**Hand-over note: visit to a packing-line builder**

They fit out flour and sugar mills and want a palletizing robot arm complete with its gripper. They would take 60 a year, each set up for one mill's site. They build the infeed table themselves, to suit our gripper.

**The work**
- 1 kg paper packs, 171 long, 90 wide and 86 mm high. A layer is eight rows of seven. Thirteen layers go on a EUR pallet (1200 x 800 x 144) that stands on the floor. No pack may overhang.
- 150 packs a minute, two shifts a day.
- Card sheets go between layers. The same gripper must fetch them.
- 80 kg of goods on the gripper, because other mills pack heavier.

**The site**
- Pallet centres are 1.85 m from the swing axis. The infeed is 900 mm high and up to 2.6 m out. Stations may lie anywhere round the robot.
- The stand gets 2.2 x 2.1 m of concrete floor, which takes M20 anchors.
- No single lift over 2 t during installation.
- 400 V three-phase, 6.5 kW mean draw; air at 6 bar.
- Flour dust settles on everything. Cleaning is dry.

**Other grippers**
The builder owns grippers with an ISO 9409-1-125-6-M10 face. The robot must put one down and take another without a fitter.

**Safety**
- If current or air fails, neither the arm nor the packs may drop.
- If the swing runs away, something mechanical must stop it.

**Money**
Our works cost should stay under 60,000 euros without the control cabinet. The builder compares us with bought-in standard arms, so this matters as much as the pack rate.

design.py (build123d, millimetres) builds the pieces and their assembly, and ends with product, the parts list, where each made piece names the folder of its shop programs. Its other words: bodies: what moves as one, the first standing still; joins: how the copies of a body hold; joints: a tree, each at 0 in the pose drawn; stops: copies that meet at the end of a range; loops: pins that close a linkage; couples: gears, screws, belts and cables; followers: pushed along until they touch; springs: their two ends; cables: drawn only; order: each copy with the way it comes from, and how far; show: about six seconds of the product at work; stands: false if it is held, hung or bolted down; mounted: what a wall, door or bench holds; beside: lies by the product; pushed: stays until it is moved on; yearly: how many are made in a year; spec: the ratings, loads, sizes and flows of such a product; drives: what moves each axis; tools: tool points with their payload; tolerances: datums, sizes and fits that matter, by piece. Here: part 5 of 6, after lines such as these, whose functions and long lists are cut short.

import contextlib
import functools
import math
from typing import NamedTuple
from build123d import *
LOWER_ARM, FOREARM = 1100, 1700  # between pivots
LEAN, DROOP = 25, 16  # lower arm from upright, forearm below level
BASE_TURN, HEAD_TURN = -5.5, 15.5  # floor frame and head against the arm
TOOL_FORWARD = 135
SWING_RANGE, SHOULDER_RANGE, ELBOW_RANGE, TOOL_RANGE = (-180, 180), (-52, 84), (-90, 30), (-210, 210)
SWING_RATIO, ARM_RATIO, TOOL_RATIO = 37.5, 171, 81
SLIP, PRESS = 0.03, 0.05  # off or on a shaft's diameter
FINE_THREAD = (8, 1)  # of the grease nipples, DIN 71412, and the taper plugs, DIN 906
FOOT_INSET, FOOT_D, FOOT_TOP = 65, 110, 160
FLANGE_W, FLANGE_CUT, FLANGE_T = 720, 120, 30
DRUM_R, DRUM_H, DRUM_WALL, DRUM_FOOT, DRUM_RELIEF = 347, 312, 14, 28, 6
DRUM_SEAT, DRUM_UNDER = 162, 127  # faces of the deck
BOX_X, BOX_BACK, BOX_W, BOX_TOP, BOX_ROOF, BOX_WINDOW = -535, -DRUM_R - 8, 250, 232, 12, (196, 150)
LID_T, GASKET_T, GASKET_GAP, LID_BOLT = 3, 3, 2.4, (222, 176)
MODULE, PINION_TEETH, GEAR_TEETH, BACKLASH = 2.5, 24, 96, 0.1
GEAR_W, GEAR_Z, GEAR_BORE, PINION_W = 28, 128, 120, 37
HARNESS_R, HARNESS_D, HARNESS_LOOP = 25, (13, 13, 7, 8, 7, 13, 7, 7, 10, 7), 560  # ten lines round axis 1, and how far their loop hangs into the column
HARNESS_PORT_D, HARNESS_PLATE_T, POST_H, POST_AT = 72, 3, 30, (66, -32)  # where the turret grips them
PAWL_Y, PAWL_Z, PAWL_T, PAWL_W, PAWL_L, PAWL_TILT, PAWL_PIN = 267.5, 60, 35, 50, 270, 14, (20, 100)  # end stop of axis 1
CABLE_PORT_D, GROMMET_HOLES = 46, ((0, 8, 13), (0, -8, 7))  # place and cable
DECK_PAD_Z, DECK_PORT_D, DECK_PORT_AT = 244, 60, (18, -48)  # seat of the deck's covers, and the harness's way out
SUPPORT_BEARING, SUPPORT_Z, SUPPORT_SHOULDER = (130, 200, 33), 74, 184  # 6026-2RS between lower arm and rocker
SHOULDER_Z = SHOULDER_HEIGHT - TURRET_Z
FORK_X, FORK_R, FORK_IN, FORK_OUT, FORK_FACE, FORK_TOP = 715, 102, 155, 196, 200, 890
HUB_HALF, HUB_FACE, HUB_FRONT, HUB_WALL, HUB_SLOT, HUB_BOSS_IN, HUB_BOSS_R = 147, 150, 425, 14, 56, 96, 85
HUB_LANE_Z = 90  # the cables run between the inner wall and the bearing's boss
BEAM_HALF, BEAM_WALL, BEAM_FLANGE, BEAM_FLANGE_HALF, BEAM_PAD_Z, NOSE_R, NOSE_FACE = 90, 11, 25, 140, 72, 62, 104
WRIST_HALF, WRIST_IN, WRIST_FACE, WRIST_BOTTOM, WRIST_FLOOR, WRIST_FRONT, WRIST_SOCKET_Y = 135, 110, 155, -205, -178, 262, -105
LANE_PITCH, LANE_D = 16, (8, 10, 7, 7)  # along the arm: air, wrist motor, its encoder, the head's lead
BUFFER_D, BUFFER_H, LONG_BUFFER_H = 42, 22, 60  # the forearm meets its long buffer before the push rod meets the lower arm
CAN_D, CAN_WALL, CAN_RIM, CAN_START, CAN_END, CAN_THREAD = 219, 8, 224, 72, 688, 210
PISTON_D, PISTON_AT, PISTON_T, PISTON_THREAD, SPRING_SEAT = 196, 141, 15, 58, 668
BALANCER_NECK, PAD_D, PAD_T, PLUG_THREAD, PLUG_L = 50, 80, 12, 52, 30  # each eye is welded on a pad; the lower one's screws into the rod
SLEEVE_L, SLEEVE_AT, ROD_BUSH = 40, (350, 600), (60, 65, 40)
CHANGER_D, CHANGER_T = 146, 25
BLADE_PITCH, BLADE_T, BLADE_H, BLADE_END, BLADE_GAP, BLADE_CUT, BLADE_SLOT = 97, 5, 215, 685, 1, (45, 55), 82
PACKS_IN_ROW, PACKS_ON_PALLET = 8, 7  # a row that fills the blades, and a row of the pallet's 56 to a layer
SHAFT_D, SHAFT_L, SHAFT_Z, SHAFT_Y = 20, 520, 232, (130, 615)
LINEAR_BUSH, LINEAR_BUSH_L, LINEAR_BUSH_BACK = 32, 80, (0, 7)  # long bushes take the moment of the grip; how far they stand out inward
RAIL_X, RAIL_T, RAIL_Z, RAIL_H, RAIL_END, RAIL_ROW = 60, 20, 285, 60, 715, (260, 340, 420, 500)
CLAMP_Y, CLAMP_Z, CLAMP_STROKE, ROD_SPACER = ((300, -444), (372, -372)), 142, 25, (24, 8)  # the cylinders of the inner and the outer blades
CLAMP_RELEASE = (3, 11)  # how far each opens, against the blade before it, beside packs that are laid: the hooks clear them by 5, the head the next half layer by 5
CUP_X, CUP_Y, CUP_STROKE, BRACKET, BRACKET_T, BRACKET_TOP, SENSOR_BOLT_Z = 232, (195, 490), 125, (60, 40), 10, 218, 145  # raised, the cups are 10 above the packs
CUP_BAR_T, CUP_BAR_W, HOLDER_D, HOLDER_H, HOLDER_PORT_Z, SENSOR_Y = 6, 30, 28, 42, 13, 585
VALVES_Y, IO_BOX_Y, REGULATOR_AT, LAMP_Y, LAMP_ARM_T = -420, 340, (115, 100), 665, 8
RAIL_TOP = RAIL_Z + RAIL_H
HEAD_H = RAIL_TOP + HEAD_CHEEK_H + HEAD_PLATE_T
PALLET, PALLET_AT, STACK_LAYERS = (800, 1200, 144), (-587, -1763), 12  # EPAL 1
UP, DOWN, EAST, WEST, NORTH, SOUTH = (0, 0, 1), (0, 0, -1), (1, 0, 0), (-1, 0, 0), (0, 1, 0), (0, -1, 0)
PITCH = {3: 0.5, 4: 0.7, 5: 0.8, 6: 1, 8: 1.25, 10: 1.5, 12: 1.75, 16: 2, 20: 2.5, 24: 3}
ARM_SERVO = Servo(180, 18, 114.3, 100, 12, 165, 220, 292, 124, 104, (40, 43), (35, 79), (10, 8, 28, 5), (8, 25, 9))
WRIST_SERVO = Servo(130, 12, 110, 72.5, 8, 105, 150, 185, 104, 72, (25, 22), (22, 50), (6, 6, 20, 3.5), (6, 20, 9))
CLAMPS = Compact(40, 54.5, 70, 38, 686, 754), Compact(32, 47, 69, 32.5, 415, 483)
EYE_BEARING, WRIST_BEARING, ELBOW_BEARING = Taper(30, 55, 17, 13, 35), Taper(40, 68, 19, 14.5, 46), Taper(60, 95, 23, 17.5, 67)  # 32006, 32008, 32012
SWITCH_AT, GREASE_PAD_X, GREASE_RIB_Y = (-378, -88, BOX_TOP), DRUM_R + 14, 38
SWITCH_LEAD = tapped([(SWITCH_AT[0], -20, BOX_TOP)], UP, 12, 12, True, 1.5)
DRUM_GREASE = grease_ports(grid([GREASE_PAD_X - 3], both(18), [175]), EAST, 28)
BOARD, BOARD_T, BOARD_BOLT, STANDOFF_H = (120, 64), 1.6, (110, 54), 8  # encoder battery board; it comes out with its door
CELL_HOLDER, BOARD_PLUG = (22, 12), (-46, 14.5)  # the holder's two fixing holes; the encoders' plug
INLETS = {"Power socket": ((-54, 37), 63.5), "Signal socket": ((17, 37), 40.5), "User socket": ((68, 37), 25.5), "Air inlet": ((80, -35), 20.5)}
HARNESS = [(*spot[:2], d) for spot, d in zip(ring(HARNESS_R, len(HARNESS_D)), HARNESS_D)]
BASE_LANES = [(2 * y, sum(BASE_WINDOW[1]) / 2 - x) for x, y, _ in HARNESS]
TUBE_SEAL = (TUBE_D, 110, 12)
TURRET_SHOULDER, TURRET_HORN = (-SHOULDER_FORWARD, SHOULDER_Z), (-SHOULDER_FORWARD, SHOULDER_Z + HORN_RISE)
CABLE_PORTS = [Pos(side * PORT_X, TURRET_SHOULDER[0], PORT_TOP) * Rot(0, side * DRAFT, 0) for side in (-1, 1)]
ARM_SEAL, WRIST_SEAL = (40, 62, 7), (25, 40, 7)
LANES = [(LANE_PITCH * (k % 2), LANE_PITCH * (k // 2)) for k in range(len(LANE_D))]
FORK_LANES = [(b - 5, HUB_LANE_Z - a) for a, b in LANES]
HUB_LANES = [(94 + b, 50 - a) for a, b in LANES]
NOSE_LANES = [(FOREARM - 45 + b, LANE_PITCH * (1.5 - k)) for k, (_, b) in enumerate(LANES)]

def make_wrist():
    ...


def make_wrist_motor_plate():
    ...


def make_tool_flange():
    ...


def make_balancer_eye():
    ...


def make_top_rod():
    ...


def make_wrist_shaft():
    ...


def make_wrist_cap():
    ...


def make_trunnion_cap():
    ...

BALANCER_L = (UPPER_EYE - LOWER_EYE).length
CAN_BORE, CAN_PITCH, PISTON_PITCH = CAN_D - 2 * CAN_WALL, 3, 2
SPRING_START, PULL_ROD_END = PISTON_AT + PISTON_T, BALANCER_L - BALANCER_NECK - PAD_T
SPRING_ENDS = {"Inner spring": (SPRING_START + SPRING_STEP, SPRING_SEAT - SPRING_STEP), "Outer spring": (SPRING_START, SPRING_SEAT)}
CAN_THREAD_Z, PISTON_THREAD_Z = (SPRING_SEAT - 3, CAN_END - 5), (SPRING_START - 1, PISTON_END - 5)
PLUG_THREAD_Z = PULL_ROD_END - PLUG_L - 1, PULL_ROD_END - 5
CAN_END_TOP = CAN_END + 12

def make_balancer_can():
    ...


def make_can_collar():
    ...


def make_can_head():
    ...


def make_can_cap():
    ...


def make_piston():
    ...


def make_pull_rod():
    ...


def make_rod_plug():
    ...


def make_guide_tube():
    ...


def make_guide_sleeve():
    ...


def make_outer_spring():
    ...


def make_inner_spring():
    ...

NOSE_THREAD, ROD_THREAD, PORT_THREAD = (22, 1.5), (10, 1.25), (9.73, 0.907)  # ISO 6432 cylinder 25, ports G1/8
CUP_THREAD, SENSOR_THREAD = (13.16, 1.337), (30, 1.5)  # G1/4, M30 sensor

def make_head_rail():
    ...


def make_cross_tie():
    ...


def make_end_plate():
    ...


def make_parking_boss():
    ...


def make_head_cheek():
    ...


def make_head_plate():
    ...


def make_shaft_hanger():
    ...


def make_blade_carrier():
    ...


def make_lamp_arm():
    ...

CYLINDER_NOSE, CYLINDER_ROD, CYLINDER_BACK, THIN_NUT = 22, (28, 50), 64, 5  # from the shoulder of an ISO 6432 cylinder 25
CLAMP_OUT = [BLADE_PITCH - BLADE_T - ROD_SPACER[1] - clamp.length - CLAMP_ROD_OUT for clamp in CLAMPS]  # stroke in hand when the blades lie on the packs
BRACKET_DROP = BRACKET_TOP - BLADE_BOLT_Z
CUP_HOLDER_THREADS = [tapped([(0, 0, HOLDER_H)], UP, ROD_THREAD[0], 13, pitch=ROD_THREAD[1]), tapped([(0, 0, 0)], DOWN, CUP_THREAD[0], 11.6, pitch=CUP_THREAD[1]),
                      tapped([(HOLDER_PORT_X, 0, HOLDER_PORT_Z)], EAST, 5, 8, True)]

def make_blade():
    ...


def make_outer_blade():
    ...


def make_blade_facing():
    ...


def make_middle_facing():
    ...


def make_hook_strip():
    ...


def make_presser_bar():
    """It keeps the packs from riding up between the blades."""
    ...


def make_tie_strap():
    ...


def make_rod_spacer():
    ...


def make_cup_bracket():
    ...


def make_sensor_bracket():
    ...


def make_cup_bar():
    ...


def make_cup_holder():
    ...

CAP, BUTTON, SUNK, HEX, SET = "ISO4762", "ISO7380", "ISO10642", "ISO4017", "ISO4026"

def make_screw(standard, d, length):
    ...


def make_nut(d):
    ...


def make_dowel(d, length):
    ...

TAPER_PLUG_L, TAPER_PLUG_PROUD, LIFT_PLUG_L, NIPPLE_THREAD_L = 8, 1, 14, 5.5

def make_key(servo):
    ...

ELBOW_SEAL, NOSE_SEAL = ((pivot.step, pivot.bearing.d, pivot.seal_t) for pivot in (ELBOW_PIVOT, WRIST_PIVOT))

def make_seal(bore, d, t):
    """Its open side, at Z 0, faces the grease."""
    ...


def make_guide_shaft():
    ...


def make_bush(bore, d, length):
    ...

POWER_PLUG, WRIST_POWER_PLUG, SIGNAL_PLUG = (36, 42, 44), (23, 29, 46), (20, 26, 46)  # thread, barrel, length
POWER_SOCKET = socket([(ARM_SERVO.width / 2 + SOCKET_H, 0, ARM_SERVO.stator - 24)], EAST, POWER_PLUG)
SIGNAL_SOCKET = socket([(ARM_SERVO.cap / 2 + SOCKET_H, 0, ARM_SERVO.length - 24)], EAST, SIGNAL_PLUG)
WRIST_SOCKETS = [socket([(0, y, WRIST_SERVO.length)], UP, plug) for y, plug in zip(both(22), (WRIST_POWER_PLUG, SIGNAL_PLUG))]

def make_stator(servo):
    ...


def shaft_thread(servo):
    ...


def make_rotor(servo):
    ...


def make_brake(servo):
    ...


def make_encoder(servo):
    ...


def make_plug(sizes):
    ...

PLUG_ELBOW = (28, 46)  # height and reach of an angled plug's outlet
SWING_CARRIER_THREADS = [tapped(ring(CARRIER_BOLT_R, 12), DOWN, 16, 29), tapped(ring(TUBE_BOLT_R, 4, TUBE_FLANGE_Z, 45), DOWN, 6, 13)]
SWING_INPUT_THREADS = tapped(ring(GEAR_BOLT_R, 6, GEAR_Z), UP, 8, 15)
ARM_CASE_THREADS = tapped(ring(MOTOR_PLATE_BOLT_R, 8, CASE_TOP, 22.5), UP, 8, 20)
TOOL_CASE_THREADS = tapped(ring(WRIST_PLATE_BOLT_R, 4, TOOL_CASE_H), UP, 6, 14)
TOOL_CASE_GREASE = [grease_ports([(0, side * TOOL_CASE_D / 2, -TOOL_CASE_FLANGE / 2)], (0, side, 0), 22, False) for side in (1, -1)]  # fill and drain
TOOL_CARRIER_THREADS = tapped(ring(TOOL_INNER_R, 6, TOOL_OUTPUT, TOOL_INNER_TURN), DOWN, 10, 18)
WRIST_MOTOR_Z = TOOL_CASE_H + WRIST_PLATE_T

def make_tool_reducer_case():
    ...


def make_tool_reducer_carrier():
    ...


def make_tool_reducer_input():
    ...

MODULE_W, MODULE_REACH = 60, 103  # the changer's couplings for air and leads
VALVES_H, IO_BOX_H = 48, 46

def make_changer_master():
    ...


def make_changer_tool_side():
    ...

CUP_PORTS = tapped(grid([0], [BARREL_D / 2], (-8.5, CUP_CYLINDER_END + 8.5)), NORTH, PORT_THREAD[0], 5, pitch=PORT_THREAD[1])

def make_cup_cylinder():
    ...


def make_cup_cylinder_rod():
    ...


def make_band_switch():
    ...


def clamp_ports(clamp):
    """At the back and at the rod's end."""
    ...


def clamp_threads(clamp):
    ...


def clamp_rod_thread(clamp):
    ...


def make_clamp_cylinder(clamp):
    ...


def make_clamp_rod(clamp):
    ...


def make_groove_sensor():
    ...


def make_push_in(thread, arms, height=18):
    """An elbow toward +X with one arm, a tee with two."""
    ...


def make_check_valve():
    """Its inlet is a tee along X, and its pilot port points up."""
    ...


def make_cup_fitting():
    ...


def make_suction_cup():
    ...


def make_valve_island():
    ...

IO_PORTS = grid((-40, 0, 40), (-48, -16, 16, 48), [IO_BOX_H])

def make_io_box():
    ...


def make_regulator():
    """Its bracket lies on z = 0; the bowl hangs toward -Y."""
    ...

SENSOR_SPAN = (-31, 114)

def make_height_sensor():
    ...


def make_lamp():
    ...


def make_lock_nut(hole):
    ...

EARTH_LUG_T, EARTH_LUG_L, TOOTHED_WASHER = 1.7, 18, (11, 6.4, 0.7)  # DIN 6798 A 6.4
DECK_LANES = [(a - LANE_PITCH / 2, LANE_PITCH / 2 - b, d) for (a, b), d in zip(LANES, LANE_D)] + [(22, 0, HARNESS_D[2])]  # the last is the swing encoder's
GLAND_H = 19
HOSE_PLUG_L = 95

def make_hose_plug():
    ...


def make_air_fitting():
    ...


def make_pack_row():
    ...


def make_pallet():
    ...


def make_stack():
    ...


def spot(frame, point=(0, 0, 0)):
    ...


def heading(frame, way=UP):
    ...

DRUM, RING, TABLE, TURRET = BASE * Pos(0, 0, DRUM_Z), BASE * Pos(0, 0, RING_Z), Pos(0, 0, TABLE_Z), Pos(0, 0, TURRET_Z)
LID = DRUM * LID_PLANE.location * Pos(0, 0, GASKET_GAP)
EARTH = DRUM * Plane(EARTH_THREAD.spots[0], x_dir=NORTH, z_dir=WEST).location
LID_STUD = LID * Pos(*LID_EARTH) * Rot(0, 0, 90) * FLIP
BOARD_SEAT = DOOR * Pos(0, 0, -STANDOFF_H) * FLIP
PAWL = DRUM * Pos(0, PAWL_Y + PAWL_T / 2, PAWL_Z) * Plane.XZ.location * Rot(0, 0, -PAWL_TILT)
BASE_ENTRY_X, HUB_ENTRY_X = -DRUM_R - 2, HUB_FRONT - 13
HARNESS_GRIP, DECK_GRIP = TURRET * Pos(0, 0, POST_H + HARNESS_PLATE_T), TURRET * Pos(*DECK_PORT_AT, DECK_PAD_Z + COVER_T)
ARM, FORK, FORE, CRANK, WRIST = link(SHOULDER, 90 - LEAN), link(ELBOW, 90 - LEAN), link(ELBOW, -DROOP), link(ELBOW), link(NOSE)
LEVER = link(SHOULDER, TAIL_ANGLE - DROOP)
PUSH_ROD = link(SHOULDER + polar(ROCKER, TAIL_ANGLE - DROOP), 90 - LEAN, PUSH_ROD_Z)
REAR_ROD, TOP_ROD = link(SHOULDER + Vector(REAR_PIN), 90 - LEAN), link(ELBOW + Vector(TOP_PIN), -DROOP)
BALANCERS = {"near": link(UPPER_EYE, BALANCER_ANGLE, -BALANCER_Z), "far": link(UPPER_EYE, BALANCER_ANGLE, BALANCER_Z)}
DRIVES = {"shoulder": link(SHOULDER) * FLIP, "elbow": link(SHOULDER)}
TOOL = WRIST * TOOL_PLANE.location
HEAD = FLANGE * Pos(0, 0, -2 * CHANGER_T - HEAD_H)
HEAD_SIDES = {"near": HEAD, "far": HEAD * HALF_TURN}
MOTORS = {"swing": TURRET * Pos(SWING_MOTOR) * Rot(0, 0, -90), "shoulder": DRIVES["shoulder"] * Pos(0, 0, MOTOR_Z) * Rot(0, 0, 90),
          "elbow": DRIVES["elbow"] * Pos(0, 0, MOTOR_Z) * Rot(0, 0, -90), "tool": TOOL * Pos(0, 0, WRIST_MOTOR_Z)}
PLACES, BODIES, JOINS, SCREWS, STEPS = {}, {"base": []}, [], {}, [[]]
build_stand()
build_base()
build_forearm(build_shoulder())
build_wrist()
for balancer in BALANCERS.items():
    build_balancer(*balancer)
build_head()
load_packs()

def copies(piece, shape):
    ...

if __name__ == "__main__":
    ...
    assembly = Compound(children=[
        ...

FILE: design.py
        *copies("Wrist", make_wrist()),  # Wrist
        *copies("Wrist servo stator", make_stator(WRIST_SERVO)),  # Wrist servo stator
        *copies("Wrist servo brake", make_brake(WRIST_SERVO)),  # Wrist servo brake
        *copies("Wrist servo encoder", make_encoder(WRIST_SERVO)),  # Wrist servo encoder
        *copies("Wrist servo rotor", make_rotor(WRIST_SERVO)),  # Wrist servo rotor
        *copies("Wrist motor plate", make_wrist_motor_plate()),  # Wrist motor plate
        *copies("Motor seal 25", make_seal(*WRIST_SEAL)),  # Motor seal 25
        *copies("Key 6x6x20", make_key(WRIST_SERVO)),  # Key 6x6x20
        *copies("Tool reducer input", make_tool_reducer_input()),  # Tool reducer input
        *copies("Tool reducer case", make_tool_reducer_case()),  # Tool reducer case
        *copies("Tool reducer carrier", make_tool_reducer_carrier()),  # Tool reducer carrier
        *copies("Wrist power plug", make_plug(WRIST_POWER_PLUG)),  # Wrist power plug
        *copies("Hose plug", make_hose_plug()),  # Hose plug
        *copies("Air fitting", make_air_fitting()),  # Air fitting
        *copies("Wrist shaft", make_wrist_shaft()),  # Wrist shaft
        *copies("Wrist cap", make_wrist_cap()),  # Wrist cap
        *copies("Top rod", make_top_rod()),  # Top rod
        *copies("Tool flange", make_tool_flange()),  # Tool flange
        *copies("Dowel 10x20", make_dowel(10, 20)),  # Dowel 10x20
        *copies("Head changer master", make_changer_master()),  # Head changer master
        *copies("Can head", make_can_head()),  # Can head
        *copies("Balancer eye", make_balancer_eye()),  # Balancer eye
        *copies("Guide tube", make_guide_tube()),  # Guide tube
        *copies("Balancer can", make_balancer_can()),  # Balancer can
        *copies("Can collar", make_can_collar()),  # Can collar
        *copies("Guide sleeve", make_guide_sleeve()),  # Guide sleeve
        *copies("Pull rod", make_pull_rod()),  # Pull rod
        *copies("Rod plug", make_rod_plug()),  # Rod plug
        *copies("Can cap", make_can_cap()),  # Can cap
        *copies("Rod bush", make_bush(*ROD_BUSH)),  # Rod bush
        *copies("Inner spring", make_inner_spring()),  # Inner spring
        *copies("Outer spring", make_outer_spring()),  # Outer spring
        *copies("Piston", make_piston()),  # Piston
        *copies("Trunnion cap", make_trunnion_cap()),  # Trunnion cap
        *copies("Head plate", make_head_plate()),  # Head plate
        *copies("Head cheek", make_head_cheek()),  # Head cheek
        *copies("Head rail", make_head_rail()),  # Head rail
        *copies("Head changer tool side", make_changer_tool_side()),  # Head changer tool side
        *copies("End plate", make_end_plate()),  # End plate
        *copies("Parking boss", make_parking_boss()),  # Parking boss
        *copies("Shaft hanger", make_shaft_hanger()),  # Shaft hanger
        *copies("Cross tie", make_cross_tie()),  # Cross tie
        *copies("Blade", make_blade()),  # Blade
        *copies("Blade facing", make_blade_facing()),  # Blade facing
        *copies("Middle facing", make_middle_facing()),  # Middle facing
        *copies("Guide shaft", make_guide_shaft()),  # Guide shaft
        *copies("Cylinder 40x25", make_clamp_cylinder(CLAMPS[0])),  # Cylinder 40x25
        *copies("Cylinder 40x25 rod", make_clamp_rod(CLAMPS[0])),  # Cylinder 40x25 rod
        *copies("Check valve", make_check_valve()),  # Check valve
        *copies("Blade position sensor", make_groove_sensor()),  # Blade position sensor
        *copies("Cylinder 32x25", make_clamp_cylinder(CLAMPS[1])),  # Cylinder 32x25
        *copies("Cylinder 32x25 rod", make_clamp_rod(CLAMPS[1])),  # Cylinder 32x25 rod
        *copies("Thin nut M10", make_nut(10)),  # Thin nut M10
        *copies("Tie strap", make_tie_strap()),  # Tie strap
        *copies("Blade carrier", make_blade_carrier()),  # Blade carrier
        *copies("Linear bush", make_bush(SHAFT_D, LINEAR_BUSH - SLIP, LINEAR_BUSH_L)),  # Linear bush
        *copies("Presser bar", make_presser_bar()),  # Presser bar
        *copies("Rod spacer", make_rod_spacer()),  # Rod spacer
        *copies("Outer blade", make_outer_blade()),  # Outer blade
        *copies("Hook strip", make_hook_strip()),  # Hook strip
        *copies("Cup bracket", make_cup_bracket()),  # Cup bracket
        *copies("Cylinder 25x125", make_cup_cylinder()),  # Cylinder 25x125
        *copies("Cylinder 25x125 rod", make_cup_cylinder_rod()),  # Cylinder 25x125 rod
        *copies("Band switch", make_band_switch()),  # Band switch
        *copies("Push-in tee", make_push_in(PORT_THREAD[0], 2)),  # Push-in tee
        *copies("Nose nut", make_lock_nut(NOSE_THREAD[0] + 0.5)),  # Nose nut
        *copies("Cup bar", make_cup_bar()),  # Cup bar
        *copies("Cup holder", make_cup_holder()),  # Cup holder
        *copies("Suction cup fitting", make_cup_fitting()),  # Suction cup fitting
        *copies("Suction cup", make_suction_cup()),  # Suction cup
        *copies("Vacuum tee", make_push_in(5, 2)),  # Vacuum tee
        *copies("Vacuum elbow", make_push_in(5, 1)),  # Vacuum elbow
        *copies("Push-in elbow", make_push_in(PORT_THREAD[0], 1)),  # Push-in elbow
        *copies("Sensor bracket", make_sensor_bracket()),  # Sensor bracket
        *copies("Height sensor", make_height_sensor()),  # Height sensor
        *copies("Valve island", make_valve_island()),  # Valve island
        *copies("Input and output box", make_io_box()),  # Input and output box
        *copies("Filter regulator", make_regulator()),  # Filter regulator
        *copies("Lamp arm", make_lamp_arm()),  # Lamp arm
        *copies("Signal lamp", make_lamp()),  # Signal lamp
        *copies("Pack row", make_pack_row()),  # Pack row
        *copies("Pallet", make_pallet()),  # Pallet
        *copies("Stack", make_stack()),  # Stack
        *copies("Hexagon bolt M20x80", make_screw(HEX, 20, 80)),  # Hexagon bolt M20x80
        *copies("Cap screw M12x40 with thread lock", make_screw(CAP, 12, 40)),  # Cap screw M12x40 with thread lock
        *copies("Cap screw M16x45", make_screw(CAP, 16, 45)),  # Cap screw M16x45
        *copies("Cap screw M8x40 with thread lock", make_screw(CAP, 8, 40)),  # Cap screw M8x40 with thread lock
        *copies("Cap screw M12x55", make_screw(CAP, 12, 55)),  # Cap screw M12x55
        *copies("Cap screw M6x20", make_screw(CAP, 6, 20)),  # Cap screw M6x20
        *copies("Cap screw M16x60", make_screw(CAP, 16, 60)),  # Cap screw M16x60
        *copies("Hexagon bolt M20x90", make_screw(HEX, 20, 90)),  # Hexagon bolt M20x90
        *copies("Set screw M8x20", make_screw(SET, 8, 20)),  # Set screw M8x20
        *copies("Button screw M6x12", make_screw(BUTTON, 6, 12)),  # Button screw M6x12
        *copies("Cap screw M6x16", make_screw(CAP, 6, 16)),  # Cap screw M6x16
        *copies("Cap screw M6x12 with thread lock", make_screw(CAP, 6, 12)),  # Cap screw M6x12 with thread lock
        *copies("Countersunk screw M8x25 with thread lock", make_screw(SUNK, 8, 25)),  # Countersunk screw M8x25 with thread lock
        *copies("Cap screw M3x6", make_screw(CAP, 3, 6)),  # Cap screw M3x6
        *copies("Button screw M6x16", make_screw(BUTTON, 6, 16)),  # Button screw M6x16
        *copies("Countersunk screw M12x35 with thread lock", make_screw(SUNK, 12, 35)),  # Countersunk screw M12x35 with thread lock
        *copies("Cap screw M10x110 with thread lock", make_screw(CAP, 10, 110)),  # Cap screw M10x110 with thread lock
        *copies("Cap screw M12x45", make_screw(CAP, 12, 45)),  # Cap screw M12x45
        *copies("Cap screw M16x100", make_screw(CAP, 16, 100)),  # Cap screw M16x100
        *copies("Cap screw M8x25 with thread lock", make_screw(CAP, 8, 25)),  # Cap screw M8x25 with thread lock
        *copies("Cap screw M8x40", make_screw(CAP, 8, 40)),  # Cap screw M8x40
        *copies("Countersunk screw M8x25", make_screw(SUNK, 8, 25)),  # Countersunk screw M8x25
        *copies("Cap screw M16x55 with thread lock", make_screw(CAP, 16, 55)),  # Cap screw M16x55 with thread lock
        *copies("Cap screw M8x25", make_screw(CAP, 8, 25)),  # Cap screw M8x25
        *copies("Cap screw M6x20 with thread lock", make_screw(CAP, 6, 20)),  # Cap screw M6x20 with thread lock
        *copies("Cap screw M6x30", make_screw(CAP, 6, 30)),  # Cap screw M6x30
        *copies("Cap screw M8x35", make_screw(CAP, 8, 35)),  # Cap screw M8x35
        *copies("Cap screw M10x30", make_screw(CAP, 10, 30)),  # Cap screw M10x30
        *copies("Cap screw M8x30", make_screw(CAP, 8, 30)),  # Cap screw M8x30
        *copies("Cap screw M8x80", make_screw(CAP, 8, 80)),  # Cap screw M8x80
        *copies("Button screw M8x25 with thread lock", make_screw(BUTTON, 8, 25)),  # Button screw M8x25 with thread lock
        *copies("Button screw M4x6 with thread lock", make_screw(BUTTON, 4, 6)),  # Button screw M4x6 with thread lock
    ])


# ================================================================ product
CREAM, BLACK, DARK, BRIGHT = "#e6e1c3 paint", "black paint", "#1c1d20 paint", "blackened steel"
S235, S355, C45, ALLOY, IRON, CAST_ALU, AL6061, STAINLESS = ("mild steel S235", "structural steel S355", "steel C45", "alloy steel 42CrMo4", "ductile iron", "aluminium A356", "aluminium 6061-T6",
                                                             "stainless steel 304")
CASE_STEEL, ACETAL = "case-hardening steel 16MnCr5", "acetal (POM)"
MADE = {(S235, BLACK): ["Floor plate", "Riser wall", "Riser deck"],
        (S235, CREAM): ["Foot plate", "Column", "Column flange", "Connector lid", "Battery door", "Hatch cover", "Deck cover", "Motor cover", "Harness plate"],
        (S235, "#1d2a24 paint"): ["Front cover"],
        (S355, CREAM): ["Rod eye", "Balancer eye", "Stop pawl", "Crush tube", "Push rod", "Rear rod", "Top rod", "Balancer can", "Can collar", "Can head", "Can cap", "Rod plug"],
        (S355, "steel"): ["Guide tube", "Piston", "Cable tube", "Elbow spacer", "Eye spacer", "Crank spacer", "Wrist spacer", "Pinion cap"],
        (S355, "chrome"): ["Pull rod"],
        (IRON, CREAM): ["Base drum", "Turret table", "Turret", "Lower arm", "Rocker"],
        (CAST_ALU, CREAM): ["Crank", "Forearm hub", "Forearm beam", "Wrist"],
        (C45, CREAM): ["Motor plate", "Tool flange", "Pin cap", "Elbow cap", "Wrist cap", "Trunnion cap"],
        (ALLOY, CREAM): ["Link pin", "Elbow shaft", "Wrist shaft", "Trunnion"],
        (CASE_STEEL, "steel"): ["Centre gear", "Swing pinion"],
        (ACETAL, "white plastic"): ["Tube liner"],
        ("spring steel", BRIGHT): ["Outer spring", "Inner spring"],
        ("phosphor bronze", "bronze"): ["Guide sleeve"],
        ("rubber NBR", "black rubber"): ["Lid gasket", "Door gasket", "Base cable entry", "Hub cable entry", "Fork cable entry", "Nose cable entry", "Blade facing", "Middle facing"],
        ("felt", "grey felt"): ["Elbow felt ring", "Wrist felt ring"],
        ("FR4", "green plastic"): ["Battery board"],
        (AL6061, "aluminium"): ["Wrist motor plate", "Head rail", "Cross tie", "End plate", "Shaft hanger", "Blade carrier", "Blade", "Outer blade", "Tie strap", "Cup bracket",
                                "Sensor bracket", "Cup holder"],
        (AL6061, "black anodised aluminium"): ["Head cheek", "Head plate", "Presser bar", "Cup bar", "Lamp arm"],
        (STAINLESS, "stainless steel"): ["Hook strip", "Parking boss", "Rod spacer"]}
PIECES = {name: {"folder": name.lower().replace(" ", "_"), "material": material, "finish": finish} for (material, finish), names in MADE.items() for name in names}


def thread(male, d, pitch, z0, z1):
    return {"male": male, "d": d, "pitch": pitch, "from": [0, 0, z0], "to": [0, 0, z1]}


def threads_of(*patterns):
    return [{"male": False, "d": h.d, "pitch": h.lead, "from": s, "to": tuple(Vector(s) - Vector(h.way) * h.depth)} for h in patterns for s in h.spots]


def bought(piece, name, finish, grams=None, material=None, threads=(), **words):
    PIECES[piece] = {"bought": name, "finish": finish, **{k: v for k, v in dict(grams=grams, material=material, threads=list(threads)).items() if v}, **words}


PAINTED_OVER = ((8, 35), (8, 40), (10, 110), (12, 45), (16, 45), (16, 55))
for piece, (standard, d, length) in SCREWS.items():
    bought(piece, f"{standard} M{d}x{length}", CREAM if standard in (HEX, SUNK) or (d, length) in PAINTED_OVER else "zinc steel")
for piece, name in (("Nut M20", "ISO4032 M20"), ("Nut M24", "ISO4032 M24"), ("Thin nut M10", "ISO4035 M10x1.25"), ("Washer M20", "ISO7089 M20"), ("Dowel 16x40", "ISO2338 16x40"),
                    ("Dowel 12x30", "ISO2338 12x30"), ("Dowel 10x20", "ISO2338 10x20"), ("Dowel 10x40", "ISO2338 10x40"), ("Dowel 20x100", "ISO2338 20x100"),
                    ("Nut M6", "ISO4032 M6"), ("Washer M16", "ISO7089 M16")):
    bought(piece, name, CREAM if name.endswith(("M20", "M16")) else "zinc steel")
for part, grams in (("inner", 1950), ("outer", 1400)):
    bought(f"Bearing 6026 {part} ring", "sealed ball bearing 6026-2RS C3, {} x {} x {}, 112 kN".format(*SUPPORT_BEARING), "ground steel", grams, "bearing steel 100Cr6")
for size, sizes, cup, cone in ((32006, EYE_BEARING, 56, 114), (32008, WRIST_BEARING, 90, 185), (32012, ELBOW_BEARING, 195, 395)):
    for part, grams in (("cup", cup), ("cone", cone)):
        bought(f"Bearing {size} {part}", f"taper roller bearing {size}, {sizes.bore} x {sizes.d} x {sizes.width}", "ground steel", grams, "bearing steel 100Cr6")
for piece, sizes, grams in (("Tube seal", TUBE_SEAL, 80), ("Motor seal 40", ARM_SEAL, 27), ("Motor seal 25", WRIST_SEAL, 12), ("Elbow seal", ELBOW_SEAL, 55), ("Wrist seal", NOSE_SEAL, 30)):
    bought(piece, "rotary shaft seal {} x {} x {}, type A, nbr".format(*sizes), "black rubber", grams, "rubber")
ARM_MOTOR = "AC servo motor 4.5 kW, 28.6 N m rated at 1500 rpm, 72 N m peak, 3600 rpm at most, with 24 V spring brake 44 N m, thermal protector and absolute encoder"
WRIST_MOTOR = "AC servo motor 1.5 kW, 7.2 N m rated at 2000 rpm, 21.5 N m peak, 3600 rpm at most, with 24 V spring brake 12 N m, thermal protector and absolute encoder"
for part, grams, sockets in (("stator", 14500, [POWER_SOCKET]), ("rotor", 7000, [shaft_thread(ARM_SERVO)]), ("brake", 4500, []), ("encoder", 1000, [SIGNAL_SOCKET])):
    bought("Arm servo " + part, ARM_MOTOR, "steel" if part == "rotor" else DARK, grams, "steel and aluminium", threads_of(*sockets))
for part, grams, sockets in (("stator", 4400, []), ("rotor", 2400, [shaft_thread(WRIST_SERVO)]), ("brake", 1700, []), ("encoder", 500, WRIST_SOCKETS)):
    bought("Wrist servo " + part, WRIST_MOTOR, "steel" if part == "rotor" else DARK, grams, "steel and aluminium", threads_of(*sockets))

for unit, name, parts in (
        ("Swing", f"hollow cycloidal reducer {SWING_RATIO} to 1, 4900 N m rated, 12250 N m peak, with main bearings, 34300 N m tilting", ((52000, []), (68000, SWING_CARRIER_THREADS), (4500, [SWING_INPUT_THREADS]))),
        ("Arm", f"cycloidal reducer {ARM_RATIO} to 1, 4400 N m rated, 11000 N m peak, with main bearings, 8800 N m tilting", ((17000, [ARM_CASE_THREADS]), (24000, []), (700, []))),
        ("Tool", f"cycloidal reducer {TOOL_RATIO} to 1, 600 N m rated, 1500 N m peak, with main bearings, 2000 N m tilting", ((5200, [TOOL_CASE_THREADS, *TOOL_CASE_GREASE]), (4900, [TOOL_CARRIER_THREADS]), (200, [])))):
    for part, (grams, holes) in zip(("case", "carrier", "input"), parts):
        bought(f"{unit} reducer {part}", name, CREAM if part == "case" else "steel", grams, "steel", threads_of(*holes))
for clamp, grams in zip(CLAMPS, ((340, 105), (255, 90))):
    piece, name = f"Cylinder {clamp.bore}x{CLAMP_STROKE}", f"compact air cylinder {clamp.bore} x {CLAMP_STROKE}, ISO 21287, inside thread M8, magnetic piston, pulls {clamp.pull} N at 6 bar"
    bought(piece, name, "aluminium", grams[0], "aluminium", threads_of(clamp_ports(clamp), clamp_threads(clamp)))
    bought(piece + " rod", name, "chrome", grams[1], "stainless steel and aluminium", threads_of(clamp_rod_thread(clamp)))
CUP_CYLINDER = f"round air cylinder 25 x {CUP_STROKE}, magnetic piston, 295 N at 6 bar"
bought("Cylinder 25x125", CUP_CYLINDER, "aluminium", 215, "aluminium", [thread(True, *NOSE_THREAD, 0, CYLINDER_NOSE), *threads_of(CUP_PORTS)])
bought("Cylinder 25x125 rod", CUP_CYLINDER, "chrome", 152, "stainless steel", [thread(True, *ROD_THREAD, *CYLINDER_ROD)])
bought("Blade position sensor", "magnetic position sensor 24 V, IO-Link, 25 mm range, with its clip for a cylinder's groove", "black plastic", 3, "PA6")
bought("Band switch", "magnetic cylinder switch 24 V, PNP, with its band clip for a round cylinder 25", "black plastic", 4, "PA6")
SUCTION_CUP = "bellows suction cup 50 mm, 1.5 folds, silicone, G1/4 male, 66 N"
bought("Suction cup fitting", SUCTION_CUP, "nickel", 23, "brass", [thread(True, *CUP_THREAD, 0, 9.5)])
bought("Suction cup", SUCTION_CUP, "black rubber", 12, "silicone rubber", flexible=True)
bought("Key 10x8x28", "parallel key DIN6885 A 10 x 8 x 28, steel C45", "steel", 16, C45)
bought("Key 6x6x20", "round-ended shaft key 6 x 6 x 20", "steel", 5, C45)
bought("Rod bush", "wrapped composite bush {} x {} x {}".format(*ROD_BUSH), "bronze", 150, "steel, bronze and PTFE")
bought("Linear bush", f"linear ball bush {SHAFT_D} x {LINEAR_BUSH} x {LINEAR_BUSH_L}, long, 1400 N", "ground steel", 180, "bearing steel")
bought("Sealing ring", "sheet steel sealing ring 31.8 x 53.8 x 0.3, for the cone of a 32006", "zinc steel", 5, "steel")
bought("Nose nut", "cylinder nose nut M22x1.5", "zinc steel", 14, "steel", [thread(False, *NOSE_THREAD, 0, 6)])
bought("Toothed washer", "toothed lock washer DIN 6798 A 6.4", "zinc steel", 0.3, "spring steel")
bought("Earth lug", "bare ring terminal 6 mm2, M6", "tin", 2.1, "copper, tinned")
bought("Levelling foot", "levelling foot M24 x 120, base 110, 4000 kg", BRIGHT, 1600, "steel", [thread(True, 24, PITCH[24], 38, FOOT_TOP)])
for piece, height, grams in (("Buffer", BUFFER_H, 70), ("Long buffer", LONG_BUFFER_H, 130)):
    bought(piece, f"rubber buffer {BUFFER_D} x {height}, M10 stud", "black rubber", grams, "rubber", [thread(True, 10, PITCH[10], 0, -10)])
bought("Grease nipple", "grease nipple M8x1, DIN 71412 A, straight", "zinc steel", 4.4, "steel", [thread(True, *FINE_THREAD, 0, -NIPPLE_THREAD_L)])
bought("Taper plug", "taper screw plug DIN906 M8x1, steel, hexagon socket 4, coated with thread sealant", "zinc steel", 2.5, S235, [{**thread(True, *FINE_THREAD, 0, -TAPER_PLUG_L), "taper": "1:16"}])
bought("Thread plug", "plastic screw plug M20, flat head, hexagon socket", "#e6e1c3 plastic", 4, "PA6", [thread(True, 20, PITCH[20], 0, -LIFT_PLUG_L)])
bought("Standoff", "hexagon standoff M3 x 8, tapped through", "nickel", 1.3, "brass", [thread(False, 3, PITCH[3], 0, STANDOFF_H)])
bought("Harness post", f"hexagon spacer M6 x {POST_H}, stud and inside thread", "zinc steel", 20, "steel", [thread(True, 6, PITCH[6], 0, -10), thread(False, 6, PITCH[6], POST_H, POST_H - 14)])
bought("Hole plug", "press-in plug 10 x 8", "#e6e1c3 plastic", 0.5, "HDPE")
bought("Zone switch", "inductive proximity switch 24 V, PNP, 8 mm range", "black plastic", 90, "PBT-GF30")
for (piece, (_, hole)), (name, grams) in zip(INLETS.items(), (("keyed circular panel socket M63, 29 pins, 630 V, 46 A", 420), ("keyed circular panel socket M40, 42 pins, 63 V, 3 A", 160),
                                                              ("keyed circular panel socket M25, 12 pins, 63 V, 8 A", 70), ("bulkhead air coupling G3/8, M20", 60))):
    bought(piece, name, "nickel", grams, "brass", [thread(True, hole - 0.5, 1.5, 0, -LID_T - 22)])
    bought(piece + " nut", f"lock nut M{hole - 0.5:g}x1.5", "nickel", round(0.7 * hole), "brass", [thread(False, hole - 0.5, 1.5, 0, 6)])
bought("Power plug", "keyed angled servo plug M36, 4 + 2 pins, 630 V, 46 A", "black plastic", 190, "zinc and PA6", [thread(True, POWER_PLUG[0], 1, 0, -8)])
bought("Wrist power plug", "keyed servo plug M23, 4 + 2 pins, 630 V, 20 A", "black plastic", 80, "zinc and PA6", [thread(True, WRIST_POWER_PLUG[0], 1, 0, -8)])
bought("Signal plug", "keyed encoder plug M20, 9 pins, 63 V, 3 A", "black plastic", 60, "zinc and PA6", [thread(True, SIGNAL_PLUG[0], 1, 0, -8)])
for piece, hole, cables, grams in (("Grommet", CABLE_PORT_D, GROMMET_HOLES, 30), ("Deck grommet", DECK_PORT_D, DECK_LANES, 60), ("Harness grommet", HARNESS_PORT_D, HARNESS, 80)):
    bought(piece, f"split rubber grommet {hole}, strain relief for {len(cables)} cables", "black rubber", grams, "rubber")
bought("Cable gland", "cable gland M12, for 3 to 6 mm", "black plastic", 5, "PA6", [thread(True, 12, 1.5, 0, -8)])
bought("Hose plug", "keyed feed-through plug M32, 19 pins, 63 V, 8 A", "black plastic", 220, "PA6", [thread(True, 32, 1.5, 0, -14)])
bought("Air fitting", "bulkhead push-in fitting M16, 8 mm tube", "brass", 45, "brass", [thread(True, 16, 1.5, 0, -14)])
CHANGER = "automatic tool changer 200 kg, ISO 9409-1-125-6-M10, locked by spring and ball, with release valve, lock sensors and air and signal couplings"
bought("Head changer master", CHANGER, "steel", 3200, "steel")
bought("Head changer tool side", CHANGER, "dark grey paint", 1500, "aluminium and steel")
for piece, name, size in (("Check valve", "pilot-operated check valve G1/8 with inlet tee", PORT_THREAD), ("Push-in tee", "tee fitting G1/8", PORT_THREAD), ("Vacuum tee", "tee fitting M5", (5, PITCH[5])),
                          ("Push-in elbow", "elbow fitting G1/8", PORT_THREAD), ("Vacuum elbow", "elbow fitting M5", (5, PITCH[5]))):
    bought(piece, name + " for 6 mm air tube", "black plastic", 10, "brass and PBT", [thread(True, *size, 0, -4.5)])
bought("Valve island", "valve island 24 V, four 5/3 and two 5/2 valves with throttles, vacuum ejector with vacuum switch, and fieldbus node", "#c9cace plastic", 1500, "aluminium and PA6")
bought("Input and output box", "fieldbus box 24 V, twelve M12 ports: inputs, IO-Link and outputs", "black plastic", 600, "PBT-GF30")
bought("Filter regulator", "filter regulator G1/4, 0.5 to 10 bar, with pressure switch and bracket", "#2d5c80 plastic", 350, "aluminium and PC")
bought("Height sensor", "ultrasonic distance sensor M30, 24 V, 60 to 600 mm", "nickel", 210, "brass", [thread(True, *SENSOR_THREAD, SENSOR_SPAN[0], 0)])
bought("Signal lamp", "signal lamp 24 V 3 W, yellow LED, M22 stem", "#f3eeaa plastic", 70, "PC", [thread(True, *NOSE_THREAD, 0, -12)])
bought("Guide shaft", f"linear shaft {SHAFT_D} h6 x {SHAFT_L}, hardened and ground", "ground steel", 1280, "hardened shaft steel")
bought("Pack row", "row of eight 1 kg flour packs", "#f4f2ea plastic", 1000 * PACKS_IN_ROW, "paper", prop=True)
bought("Stack", "stacked layers of 1 kg flour packs", "#f4f2ea plastic", 4000 * PACKS_ON_PALLET * (2 * STACK_LAYERS + 1), "paper", prop=True)
bought("Pallet", "EPAL 1 pallet 1200 x 800", "pine", 25000, "pine", prop=True)
PIECES["Base drum"]["threads"] = threads_of(SWITCH_LEAD)
PIECES["Cup holder"]["threads"] = threads_of(*CUP_HOLDER_THREADS)
PIECES["Balancer can"]["threads"] = [thread(False, CAN_THREAD, CAN_PITCH, *CAN_THREAD_Z)]
PIECES["Can cap"]["threads"] = [thread(True, CAN_THREAD, CAN_PITCH, SPRING_SEAT, CAN_THREAD_Z[1])]
PIECES["Piston"]["threads"] = [thread(False, PISTON_THREAD, PISTON_PITCH, *PISTON_THREAD_Z)]
PIECES["Pull rod"]["threads"] = [thread(True, PISTON_THREAD, PISTON_PITCH, SPRING_START + 2, PISTON_THREAD_Z[1]), thread(False, PLUG_THREAD, PISTON_PITCH, *PLUG_THREAD_Z)]
PIECES["Rod plug"]["threads"] = [thread(True, PLUG_THREAD, PISTON_PITCH, -PLUG_L, PLUG_THREAD_Z[1] - PULL_ROD_END)]


def hinge(moves, on, frame, name=None, axis=WEST, **words):
    return {"name": name or moves, "type": "hinge", "on": on, "moves": moves, "at": spot(frame), "axis": axis, **words}


def slide(moves, on, frame, way, travel, **words):
    return {"name": moves, "type": "slide", "on": on, "moves": moves, "at": spot(frame), "axis": heading(frame, way), "range": travel, **words}


def pinned(first, second, frame):
    return {"between": [first, second], "at": spot(frame), "axis": WEST}


def on_body(piece, body):
    return next(copy for copy in BODIES[body] if copy.rsplit("-", 1)[0] == piece)


def from_pose(limits, now):
    return [limit - now for limit in limits]


JOINTS = [hinge("turret", "base", TABLE, "swing", UP, range=from_pose(SWING_RANGE, -BASE_TURN)),
          hinge("lower arm", "turret", ARM, "shoulder", EAST, range=from_pose(SHOULDER_RANGE, LEAN)),
          hinge("rocker", "turret", LEVER, "elbow", range=from_pose(ELBOW_RANGE, -DROOP)),
          hinge("forearm", "lower arm", FORE), hinge("crank", "lower arm", CRANK), hinge("wrist", "forearm", WRIST),
          hinge("push rod", "rocker", PUSH_ROD), hinge("rear rod", "turret", REAR_ROD), hinge("top rod", "crank", TOP_ROD),
          hinge("head", "wrist", TOOL, "tool turn", UP, range=from_pose(TOOL_RANGE, HEAD_TURN)),
          hinge("stop pawl", "base", PAWL, axis=heading(PAWL), range=[0, 2 * PAWL_TILT]),
          hinge("centre gear", "turret", RING * Pos(0, 0, GEAR_Z), axis=UP),
          *(hinge(axis + " rotor", "wrist" if axis == "tool" else "turret", frame, axis=heading(frame)) for axis, frame in MOTORS.items())]
LOOPS = [pinned("push rod", "forearm", PUSH_ROD * Pos(LOWER_ARM, 0, 0)), pinned("rear rod", "crank", REAR_ROD * Pos(LOWER_ARM, 0, 0)), pinned("top rod", "wrist", TOP_ROD * Pos(FOREARM, 0, 0))]
COUPLES = [{"follows": "centre gear", "drive": "swing", "ratio": SWING_RATIO, "between": ["Swing reducer input-1", "Swing reducer carrier-1"], "unit": True},
           {"follows": "swing rotor", "drive": "centre gear", "ratio": -GEAR_TEETH / PINION_TEETH, "between": ["Swing pinion-1", "Centre gear-1"]},
           *({"follows": axis + " rotor", "drive": axis, "ratio": ARM_RATIO, "between": [f"Arm reducer input-{k}", f"Arm reducer carrier-{k}"], "unit": True} for k, axis in enumerate(DRIVES, 1)),
           {"follows": "tool rotor", "drive": "tool turn", "ratio": TOOL_RATIO, "between": ["Tool reducer input-1", "Tool reducer carrier-1"], "unit": True}]
# Torques are the motors' times the ratios, at 85% efficiency or less. With 80 kg on the head the elbow holds 3950 N m with the forearm level, and 3300 N m or less, as the
# mean of squares, over a cycle between the infeed and the stack. The balancers give the shoulder 6900 N m at full lean, against 5400 N m or less of weight and load.
# The shoulder's two main bearings share the arm's tilt through the rocker's spigot; neither has more than 5000 N m.
# Shoulder and elbow have their ranges here each by itself; the controller also keeps the arms 31 to 146 degrees apart
# The blades come down to 80 above the floor at 1900 from axis 1, so they reach the deck of a pallet that stands on the floor.
MOTOR_DRIVES = [{"joint": joint, "by": [f"{size} servo stator-{k}", f"{size} servo rotor-{k}"], "rated": rated, "peak": peak, "speed": speed, "brake": True} for joint, size, k, rated, peak, speed in (
    ("swing", "Arm", 1, 3600, 7800, 125), ("shoulder", "Arm", 2, 4150, 10400, 88), ("elbow", "Arm", 3, 4150, 10400, 125), ("tool turn", "Wrist", 1, 490, 1400, 265))]
STOPS = [{"joint": "stop pawl", "at": angle, "between": ["Stop pawl-1", f"Crush tube-{k}"]} for k, angle in enumerate((0, 2 * PAWL_TILT), 1)]
SPRINGS, AIR_DRIVES, OPEN, RELEASE, CUPS_DOWN = [], [], {}, {}, {}
for k, (side, frame) in enumerate(BALANCERS.items(), 1):
    can, bar = side + " can", side + " pull rod"
    JOINTS += [hinge(can, "lower arm", frame), slide(bar, can, frame * Pos(CAN_END, 0, 0), EAST, [CAN_END_TOP - PULL_ROD_END, 185])]
    LOOPS.append(pinned(bar, "turret", frame * Pos(BALANCER_L, 0, 0)))
    SPRINGS += [{"copy": f"{piece}-{k}", "from": [bar, spot(frame, (start, 0, 0))], "to": [can, spot(frame, (end, 0, 0))]} for piece, (start, end) in SPRING_ENDS.items()]


def air_slide(moves, on, frame, way, size, travel, pull, push, speed):
    """Two cylinders move each slide."""
    piston = on_body(f"Cylinder {size} rod", moves)
    barrel = piston.replace(" rod", "")
    JOINTS.append(slide(moves, on, frame, way, [0, travel]))
    STOPS.append({"joint": moves, "at": travel, "between": [piston, barrel]})
    AIR_DRIVES.append({"joint": moves, "by": [barrel, piston], "rated": 2 * pull, "peak": 2 * push, "speed": speed})
    return {moves: travel}


# The blades' ranges begin on the packs; with none they close at least 7 further
# Each blade is pulled toward the one before it. At full swing and reach 14 m/s2 take 290 N of the outer blade's 830 N, and 550 N of the inner one's 1372 N.
# One valve moves both cup bars of a side; the drives name one bar and one cylinder each
for side, frame in HEAD_SIDES.items():
    inner, outer = f"{side} inner blade", f"{side} outer blade"
    for k, (blade, on, clamp) in enumerate(zip((inner, outer), ("head", inner), CLAMPS)):
        guide = frame * Pos((k + 1) * BLADE_PITCH, 0, SHAFT_Z)
        OPEN |= air_slide(blade, on, guide, EAST, f"{clamp.bore}x{CLAMP_STROKE}", CLAMP_STROKE - CLAMP_OUT[k], clamp.pull, clamp.push, 100)
        RELEASE[blade] = CLAMP_RELEASE[k]
    for end, name in ((-1, "first"), (1, "second")):
        CUPS_DOWN |= air_slide(f"{side} {name} cup bar", outer, frame * Pos(CUP_X, end * CUP_Y[0], BRACKET_TOP), DOWN, f"25x{CUP_STROKE}", CUP_STROKE, 247, 295, 300)

# Electrics. The controller stands in a cabinet of its own; its leads end at three sockets of three sizes and an air coupling in the base's lid.
# Rails: 400 V three-phase from four servo amplifiers, 17 A rated and 44 A peak on each arm motor, 4.5 A and 13 A on the wrist motor;
#     24 V 4 A for the brakes; 5 V 1 A for the encoders, backed by the battery board's 4.5 V; 24 V 2 A for the head; air at 6 bar.
# Power socket: a cable of 4 x 4 + 2 x 1 mm2 to each arm motor and its brake (amplifiers 1 to 3, brake outputs 1 to 3),
#     and one of 4 x 1.5 + 2 x 1 mm2 through both arms to the wrist motor (amplifier 4, brake output 4). Each earths its motor.
# Signal socket: a screened cable to each encoder and its motor's thermistor (encoder inputs 1 to 4), the battery board's lead,
#     and the zone switch's lead (input 1).
# User socket: 24 V and fieldbus to the wrist's feed-through plug and on to the changer's master half, which has its own release valve and lock sensors.
#     From the changer's tool side they go to the valve island (sixteen cylinders, the ejector and its vacuum switch), and on to the input and output box.
#     That reads each blade's position (shut on packs, shut on nothing, open), each cup bar's switch, the height sensor and the pressure switch, and drives the lamp.
# Air: base coupling, both arms, changer, filter regulator (it sets the grip), valve island. A blade's 5/3 valve exhausts in its middle place, and the check
#     valves on both ports of its cylinders then shut the air in on both sides of the pistons. That holds the blade: part open beside packs that are laid,
#     where its position sensor stopped it, or shut on the packs if air or current fails.
# Each rail is fused in the cabinet, the cells on their board. The power socket's earth pin has wires of its own to the drum and to the lid.
# The stop buttons are on the cabinet and the pendant: they open two contactors ahead of the amplifiers, and the spring brakes close.
# All lines through the joints are torsion-rated robot cable. Round axis 1 they hang in a loop between two grips; its rising leg, 1000 long, twists 180 degrees a metre.
CABLES = []


def run(body, frame, *points):
    """Points of a cable on one body; a point may bring its direction."""
    return [[body, spot(frame, p[:3]), *([heading(frame, p[3])] if len(p) > 3 else [])] for p in points]


def cable(d, *runs, finish="black rubber"):
    CABLES.append({"d": d, "finish": finish, "through": [point for points in runs for point in points]})


def from_lid(inlet, offset, k):
    """Line k of the harness: from an inlet's back through the drum's rubber plate, in a loop down the column, and up the cable tube to the turret's grip."""
    (hx, hy, _), lane, bend = HARNESS[k], BASE_LANES[k], 125
    low = -HARNESS_LOOP + bend
    return (run("base", LID * Pos(INLETS[inlet][0]), (*offset, -LID_T - 22, DOWN))
            + run("base", DRUM, (BASE_ENTRY_X - 8, *lane, EAST), (BASE_ENTRY_X + 26, *lane, EAST), (-2 * bend + 20 - hx, hy, -FLANGE_T, DOWN), (-2 * bend + 20 - hx, hy, low, DOWN),
                  (10 - bend, hy, low - bend - hx + 10, EAST), (hx, hy, low, UP))
            + run("turret", HARNESS_GRIP, (hx, hy, -14, UP), (hx, hy, 4, UP)))


def up_the_arm(k):
    """Lane k of four, from the turret through both arms to the opening in the forearm's nose. It curls round the elbow's shaft, with slack for the elbow's whole range."""
    (a, b), (nose_x, nose_z), (x, y, _) = LANES[k], NOSE_LANES[k], DECK_LANES[k]
    return (run("turret", DECK_GRIP, (x, y, -14, UP), (x, y, 4, UP)) + run("turret", TURRET, (10 + a, -110 - b, SHOULDER_Z - 70))
            + run("lower arm", ARM, (110, b - 10, -10 - a), (430, b, 16 - a), (FORK_TOP - 7, *FORK_LANES[k], EAST), (1050, 60 + b, HUB_LANE_Z - a))
            + run("forearm", FORE, (-78 - b, 42, HUB_LANE_Z - a), (-20, 112 + b, HUB_LANE_Z - a), (100, 138 + b, HUB_LANE_Z - a), (260, 110 + b, HUB_LANE_Z - a), *((x, *HUB_LANES[k], EAST) for x in (HUB_FRONT - 34, HUB_FRONT)),
                  (900, 58 + b, 8 - a), (1570, b - 18, 8 - a), *((nose_x, y, nose_z, NORTH) for y in (NOSE_R - 12, NOSE_R + 6))))


def at_inlet(inlet, x, y):
    return run("base", LID * Pos(INLETS[inlet][0]), (x, y, -LID_T - 22, UP))


POWER_OUT = (POWER_SOCKET.spots[0][0] + PLUG_ELBOW[0], 0, POWER_SOCKET.spots[0][2] - PLUG_ELBOW[1], UP)
SIGNAL_OUT = (SIGNAL_SOCKET.spots[0][0] + SIGNAL_PLUG[2], 0, SIGNAL_SOCKET.spots[0][2], WEST)
WRIST_PLUG_Z = WRIST_SERVO.length + SIGNAL_PLUG[2]
cable(HARNESS_D[1], from_lid("Power socket", (-9, -9), 1), run("turret", MOTORS["swing"], POWER_OUT))
cable(HARNESS_D[2], from_lid("Signal socket", (-5, 5), 2), run("turret", TURRET, (10, -22, 130)), run("turret", DECK_GRIP, *((*DECK_LANES[4][:2], z, UP) for z in (-14, 4))),
      run("turret", TURRET, (43, -26, 282, NORTH)), run("turret", MOTORS["swing"], SIGNAL_OUT))
for axis, side, (power_k, signal_k), offsets in (("shoulder", 1, (0, 9), ((9, -9), (5, -5))), ("elbow", -1, (5, 6), ((-9, 9), (-5, -5)))):
    port = TURRET * CABLE_PORTS[side > 0]
    power, signal = (run("turret", port, *((x, y, z, UP) for z in (-60, 5))) for x, y, _ in GROMMET_HOLES)
    cable(HARNESS_D[power_k], from_lid("Power socket", offsets[0], power_k), run("turret", TURRET, (side * 115, -62, 112)), power, run("turret", MOTORS[axis], POWER_OUT))
    cable(HARNESS_D[signal_k], from_lid("Signal socket", offsets[1], signal_k), run("turret", TURRET, (side * 120, -90, 100)), signal,
          run("turret", TURRET, (side * 285, TURRET_SHOULDER[0] - 16, 270), (side * 450, TURRET_SHOULDER[0], 262)), run("turret", MOTORS[axis], SIGNAL_OUT))
for k, (inlet, offset, line, z) in enumerate((("Power socket", (9, 9), 8, 22), ("Signal socket", (5, 5), 7, -22)), 1):
    cable(LANE_D[k], from_lid(inlet, offset, line), up_the_arm(k), run("wrist", WRIST, (88, 155, z), (TOOL_FORWARD, WRIST_BOTTOM + WRIST_MOTOR_Z + WRIST_PLUG_Z, z, SOUTH)))
cable(LANE_D[3], from_lid("User socket", (0, 0), 4), up_the_arm(3),
      run("wrist", WRIST, (85, 125, -60), (140, 20, -88), (185, -90, -86), (WRIST_FRONT - 48, WRIST_SOCKET_Y, -40), (WRIST_FRONT - 14, WRIST_SOCKET_Y, 0, EAST)))
MASTER_Z, TOOL_SIDE_Z, ISLAND_IN = HEAD_H + 1.5 * CHANGER_T, HEAD_H + CHANGER_T / 2, (VALVES_Y + 68, RAIL_TOP + VALVES_H - 1, SOUTH)
HOSE_LOOP = (-60, -385, 465), (10, -370, 430), (62, -315, 460), (66, -265, 535), (40, -185, 560)  # slack for the tool's whole turn
cable(LANE_D[0], from_lid("Air inlet", (0, 0), 3), up_the_arm(0), run("wrist", WRIST, (90, 135, 50), (215, 60, 50), (320, 5, 30), (385, -50, 16), (460, -145, 14), (495, -250, 14)),
      run("head", HEAD, *((x - 12, y + 7, z - 3) for x, y, z in HOSE_LOOP), (-14, -MODULE_REACH, MASTER_Z, NORTH)))
cable(16, run("wrist", WRIST, (WRIST_FRONT + HOSE_PLUG_L, WRIST_SOCKET_Y, 0, EAST), (460, -150, 0), (492, -250, 0)), run("head", HEAD, *HOSE_LOOP, (12, -MODULE_REACH, MASTER_Z, NORTH)))
LUG_END = (EARTH_LUG_L - 6, 0, TOOTHED_WASHER[2] + 2.75, EAST)
cable(4, run("base", EARTH, LUG_END, (45, 0, 14), (62, 0, 70)), at_inlet("Power socket", 0, 22), finish="#9fc22a plastic")
cable(4, run("base", LID_STUD, LUG_END, (24, 0, 5), (37, 0, 20), (48, 6, 48), (66, 10, 44)), at_inlet("Power socket", -12, -20), finish="#9fc22a plastic")
for _, y, z in DRUM_GREASE.spots:  # grease pipes to the swing reducer; their unions are left out
    cable(5, run("base", DRUM, (DRUM_R - 11, y, z, WEST), (240, y, DRUM_SEAT + 6), (179, y, DRUM_SEAT + 6, WEST)), finish="white plastic")
SERVICE_LOOP = (-392, 84, 165), (-400, 70, 200), (-440, 84, 206), (-462, 84, 170), (-445, 88, 110), (-470, 80, 62), (-490, 30, 70), (-478, -12, 125)  # the door comes 200 away on its lead
cable(5, run("base", BOARD_SEAT, (*BOARD_PLUG, BOARD_T + 5, UP)), run("base", DRUM, *SERVICE_LOOP), at_inlet("Signal socket", 0, -13))
cable(5, run("base", DRUM, (SWITCH_AT[0], SWITCH_AT[1] + 8, BOX_TOP + 52, NORTH), *((*SWITCH_LEAD.spots[0][:2], BOX_TOP + z, DOWN) for z in (GLAND_H, -14)), (-420, -18, BOX_TOP - 50)),
      at_inlet("Signal socket", 0, 13))
ISLAND_Z, TUBE_FINISH = RAIL_TOP + 30, "black plastic"
REGULATOR_X, REGULATOR_Z = RAIL_X + 37, RAIL_TOP + REGULATOR_AT[1]
FREE_PORTS = [(x, IO_BOX_Y + y, RAIL_TOP + z) for x, y, z in IO_PORTS]


def to_port(frame, *points):
    """A sensor's lead ends in the nearest free port of the input and output box."""
    last = Vector(spot(frame, points[-1][:3]))
    x, y, z = FREE_PORTS.pop(min(range(len(FREE_PORTS)), key=lambda k: (Vector(spot(HEAD, FREE_PORTS[k])) - last).length))
    return run("head", frame, *points) + run("head", HEAD, (x, y, z + 12, DOWN), (x, y, z, DOWN))


cable(8, run("head", HEAD, (-15, -MODULE_REACH, TOOL_SIDE_Z, SOUTH), (-28, -185, HEAD_H + 6), (-48, -280, 420), (-55, *ISLAND_IN)))
cable(8, run("head", HEAD, (MODULE_W / 2, 15 - MODULE_REACH, TOOL_SIDE_Z + 3, EAST), (108, -55, HEAD_H + 22), (142, 70, 495), (150, 165, 475), (122, 190, 455), (REGULATOR_X, REGULATOR_AT[0] + 22, REGULATOR_Z, SOUTH)))
cable(8, run("head", HEAD, (REGULATOR_X, REGULATOR_AT[0] - 22, REGULATOR_Z, SOUTH), (REGULATOR_X, -150, 436), (72, -285, 402), (55, *ISLAND_IN)))
cable(10, to_port(HEAD, (RAIL_X + 60, REGULATOR_AT[0], REGULATOR_Z - 8, EAST), (158, 185, 470), (125, 290, 512), (110, 400, 490)))

cable(5, run("near outer blade", HEAD, (CUP_X, -SENSOR_Y, SENSOR_BOLT_Z - BRACKET_DROP + BRACKET_T + SENSOR_SPAN[1], UP), (205, -570, 320)), to_port(HEAD, (130, -420, 415), (140, 0, 415), (130, 220, 440)))
cable(5, to_port(HEAD, (CUP_X, LAMP_Y, RAIL_Z - LAMP_ARM_T - 4, DOWN), (200, LAMP_Y + 22, 252), (120, LAMP_Y + 33, 296), (96, LAMP_Y, 350), (40, 560, 410), (10, 450, 435)))
cable(7, run("head", HEAD, (0, VALVES_Y + 68, ISLAND_Z - 8, NORTH), (0, 0, 365), (0, IO_BOX_Y - 68, ISLAND_Z - 8, NORTH)))
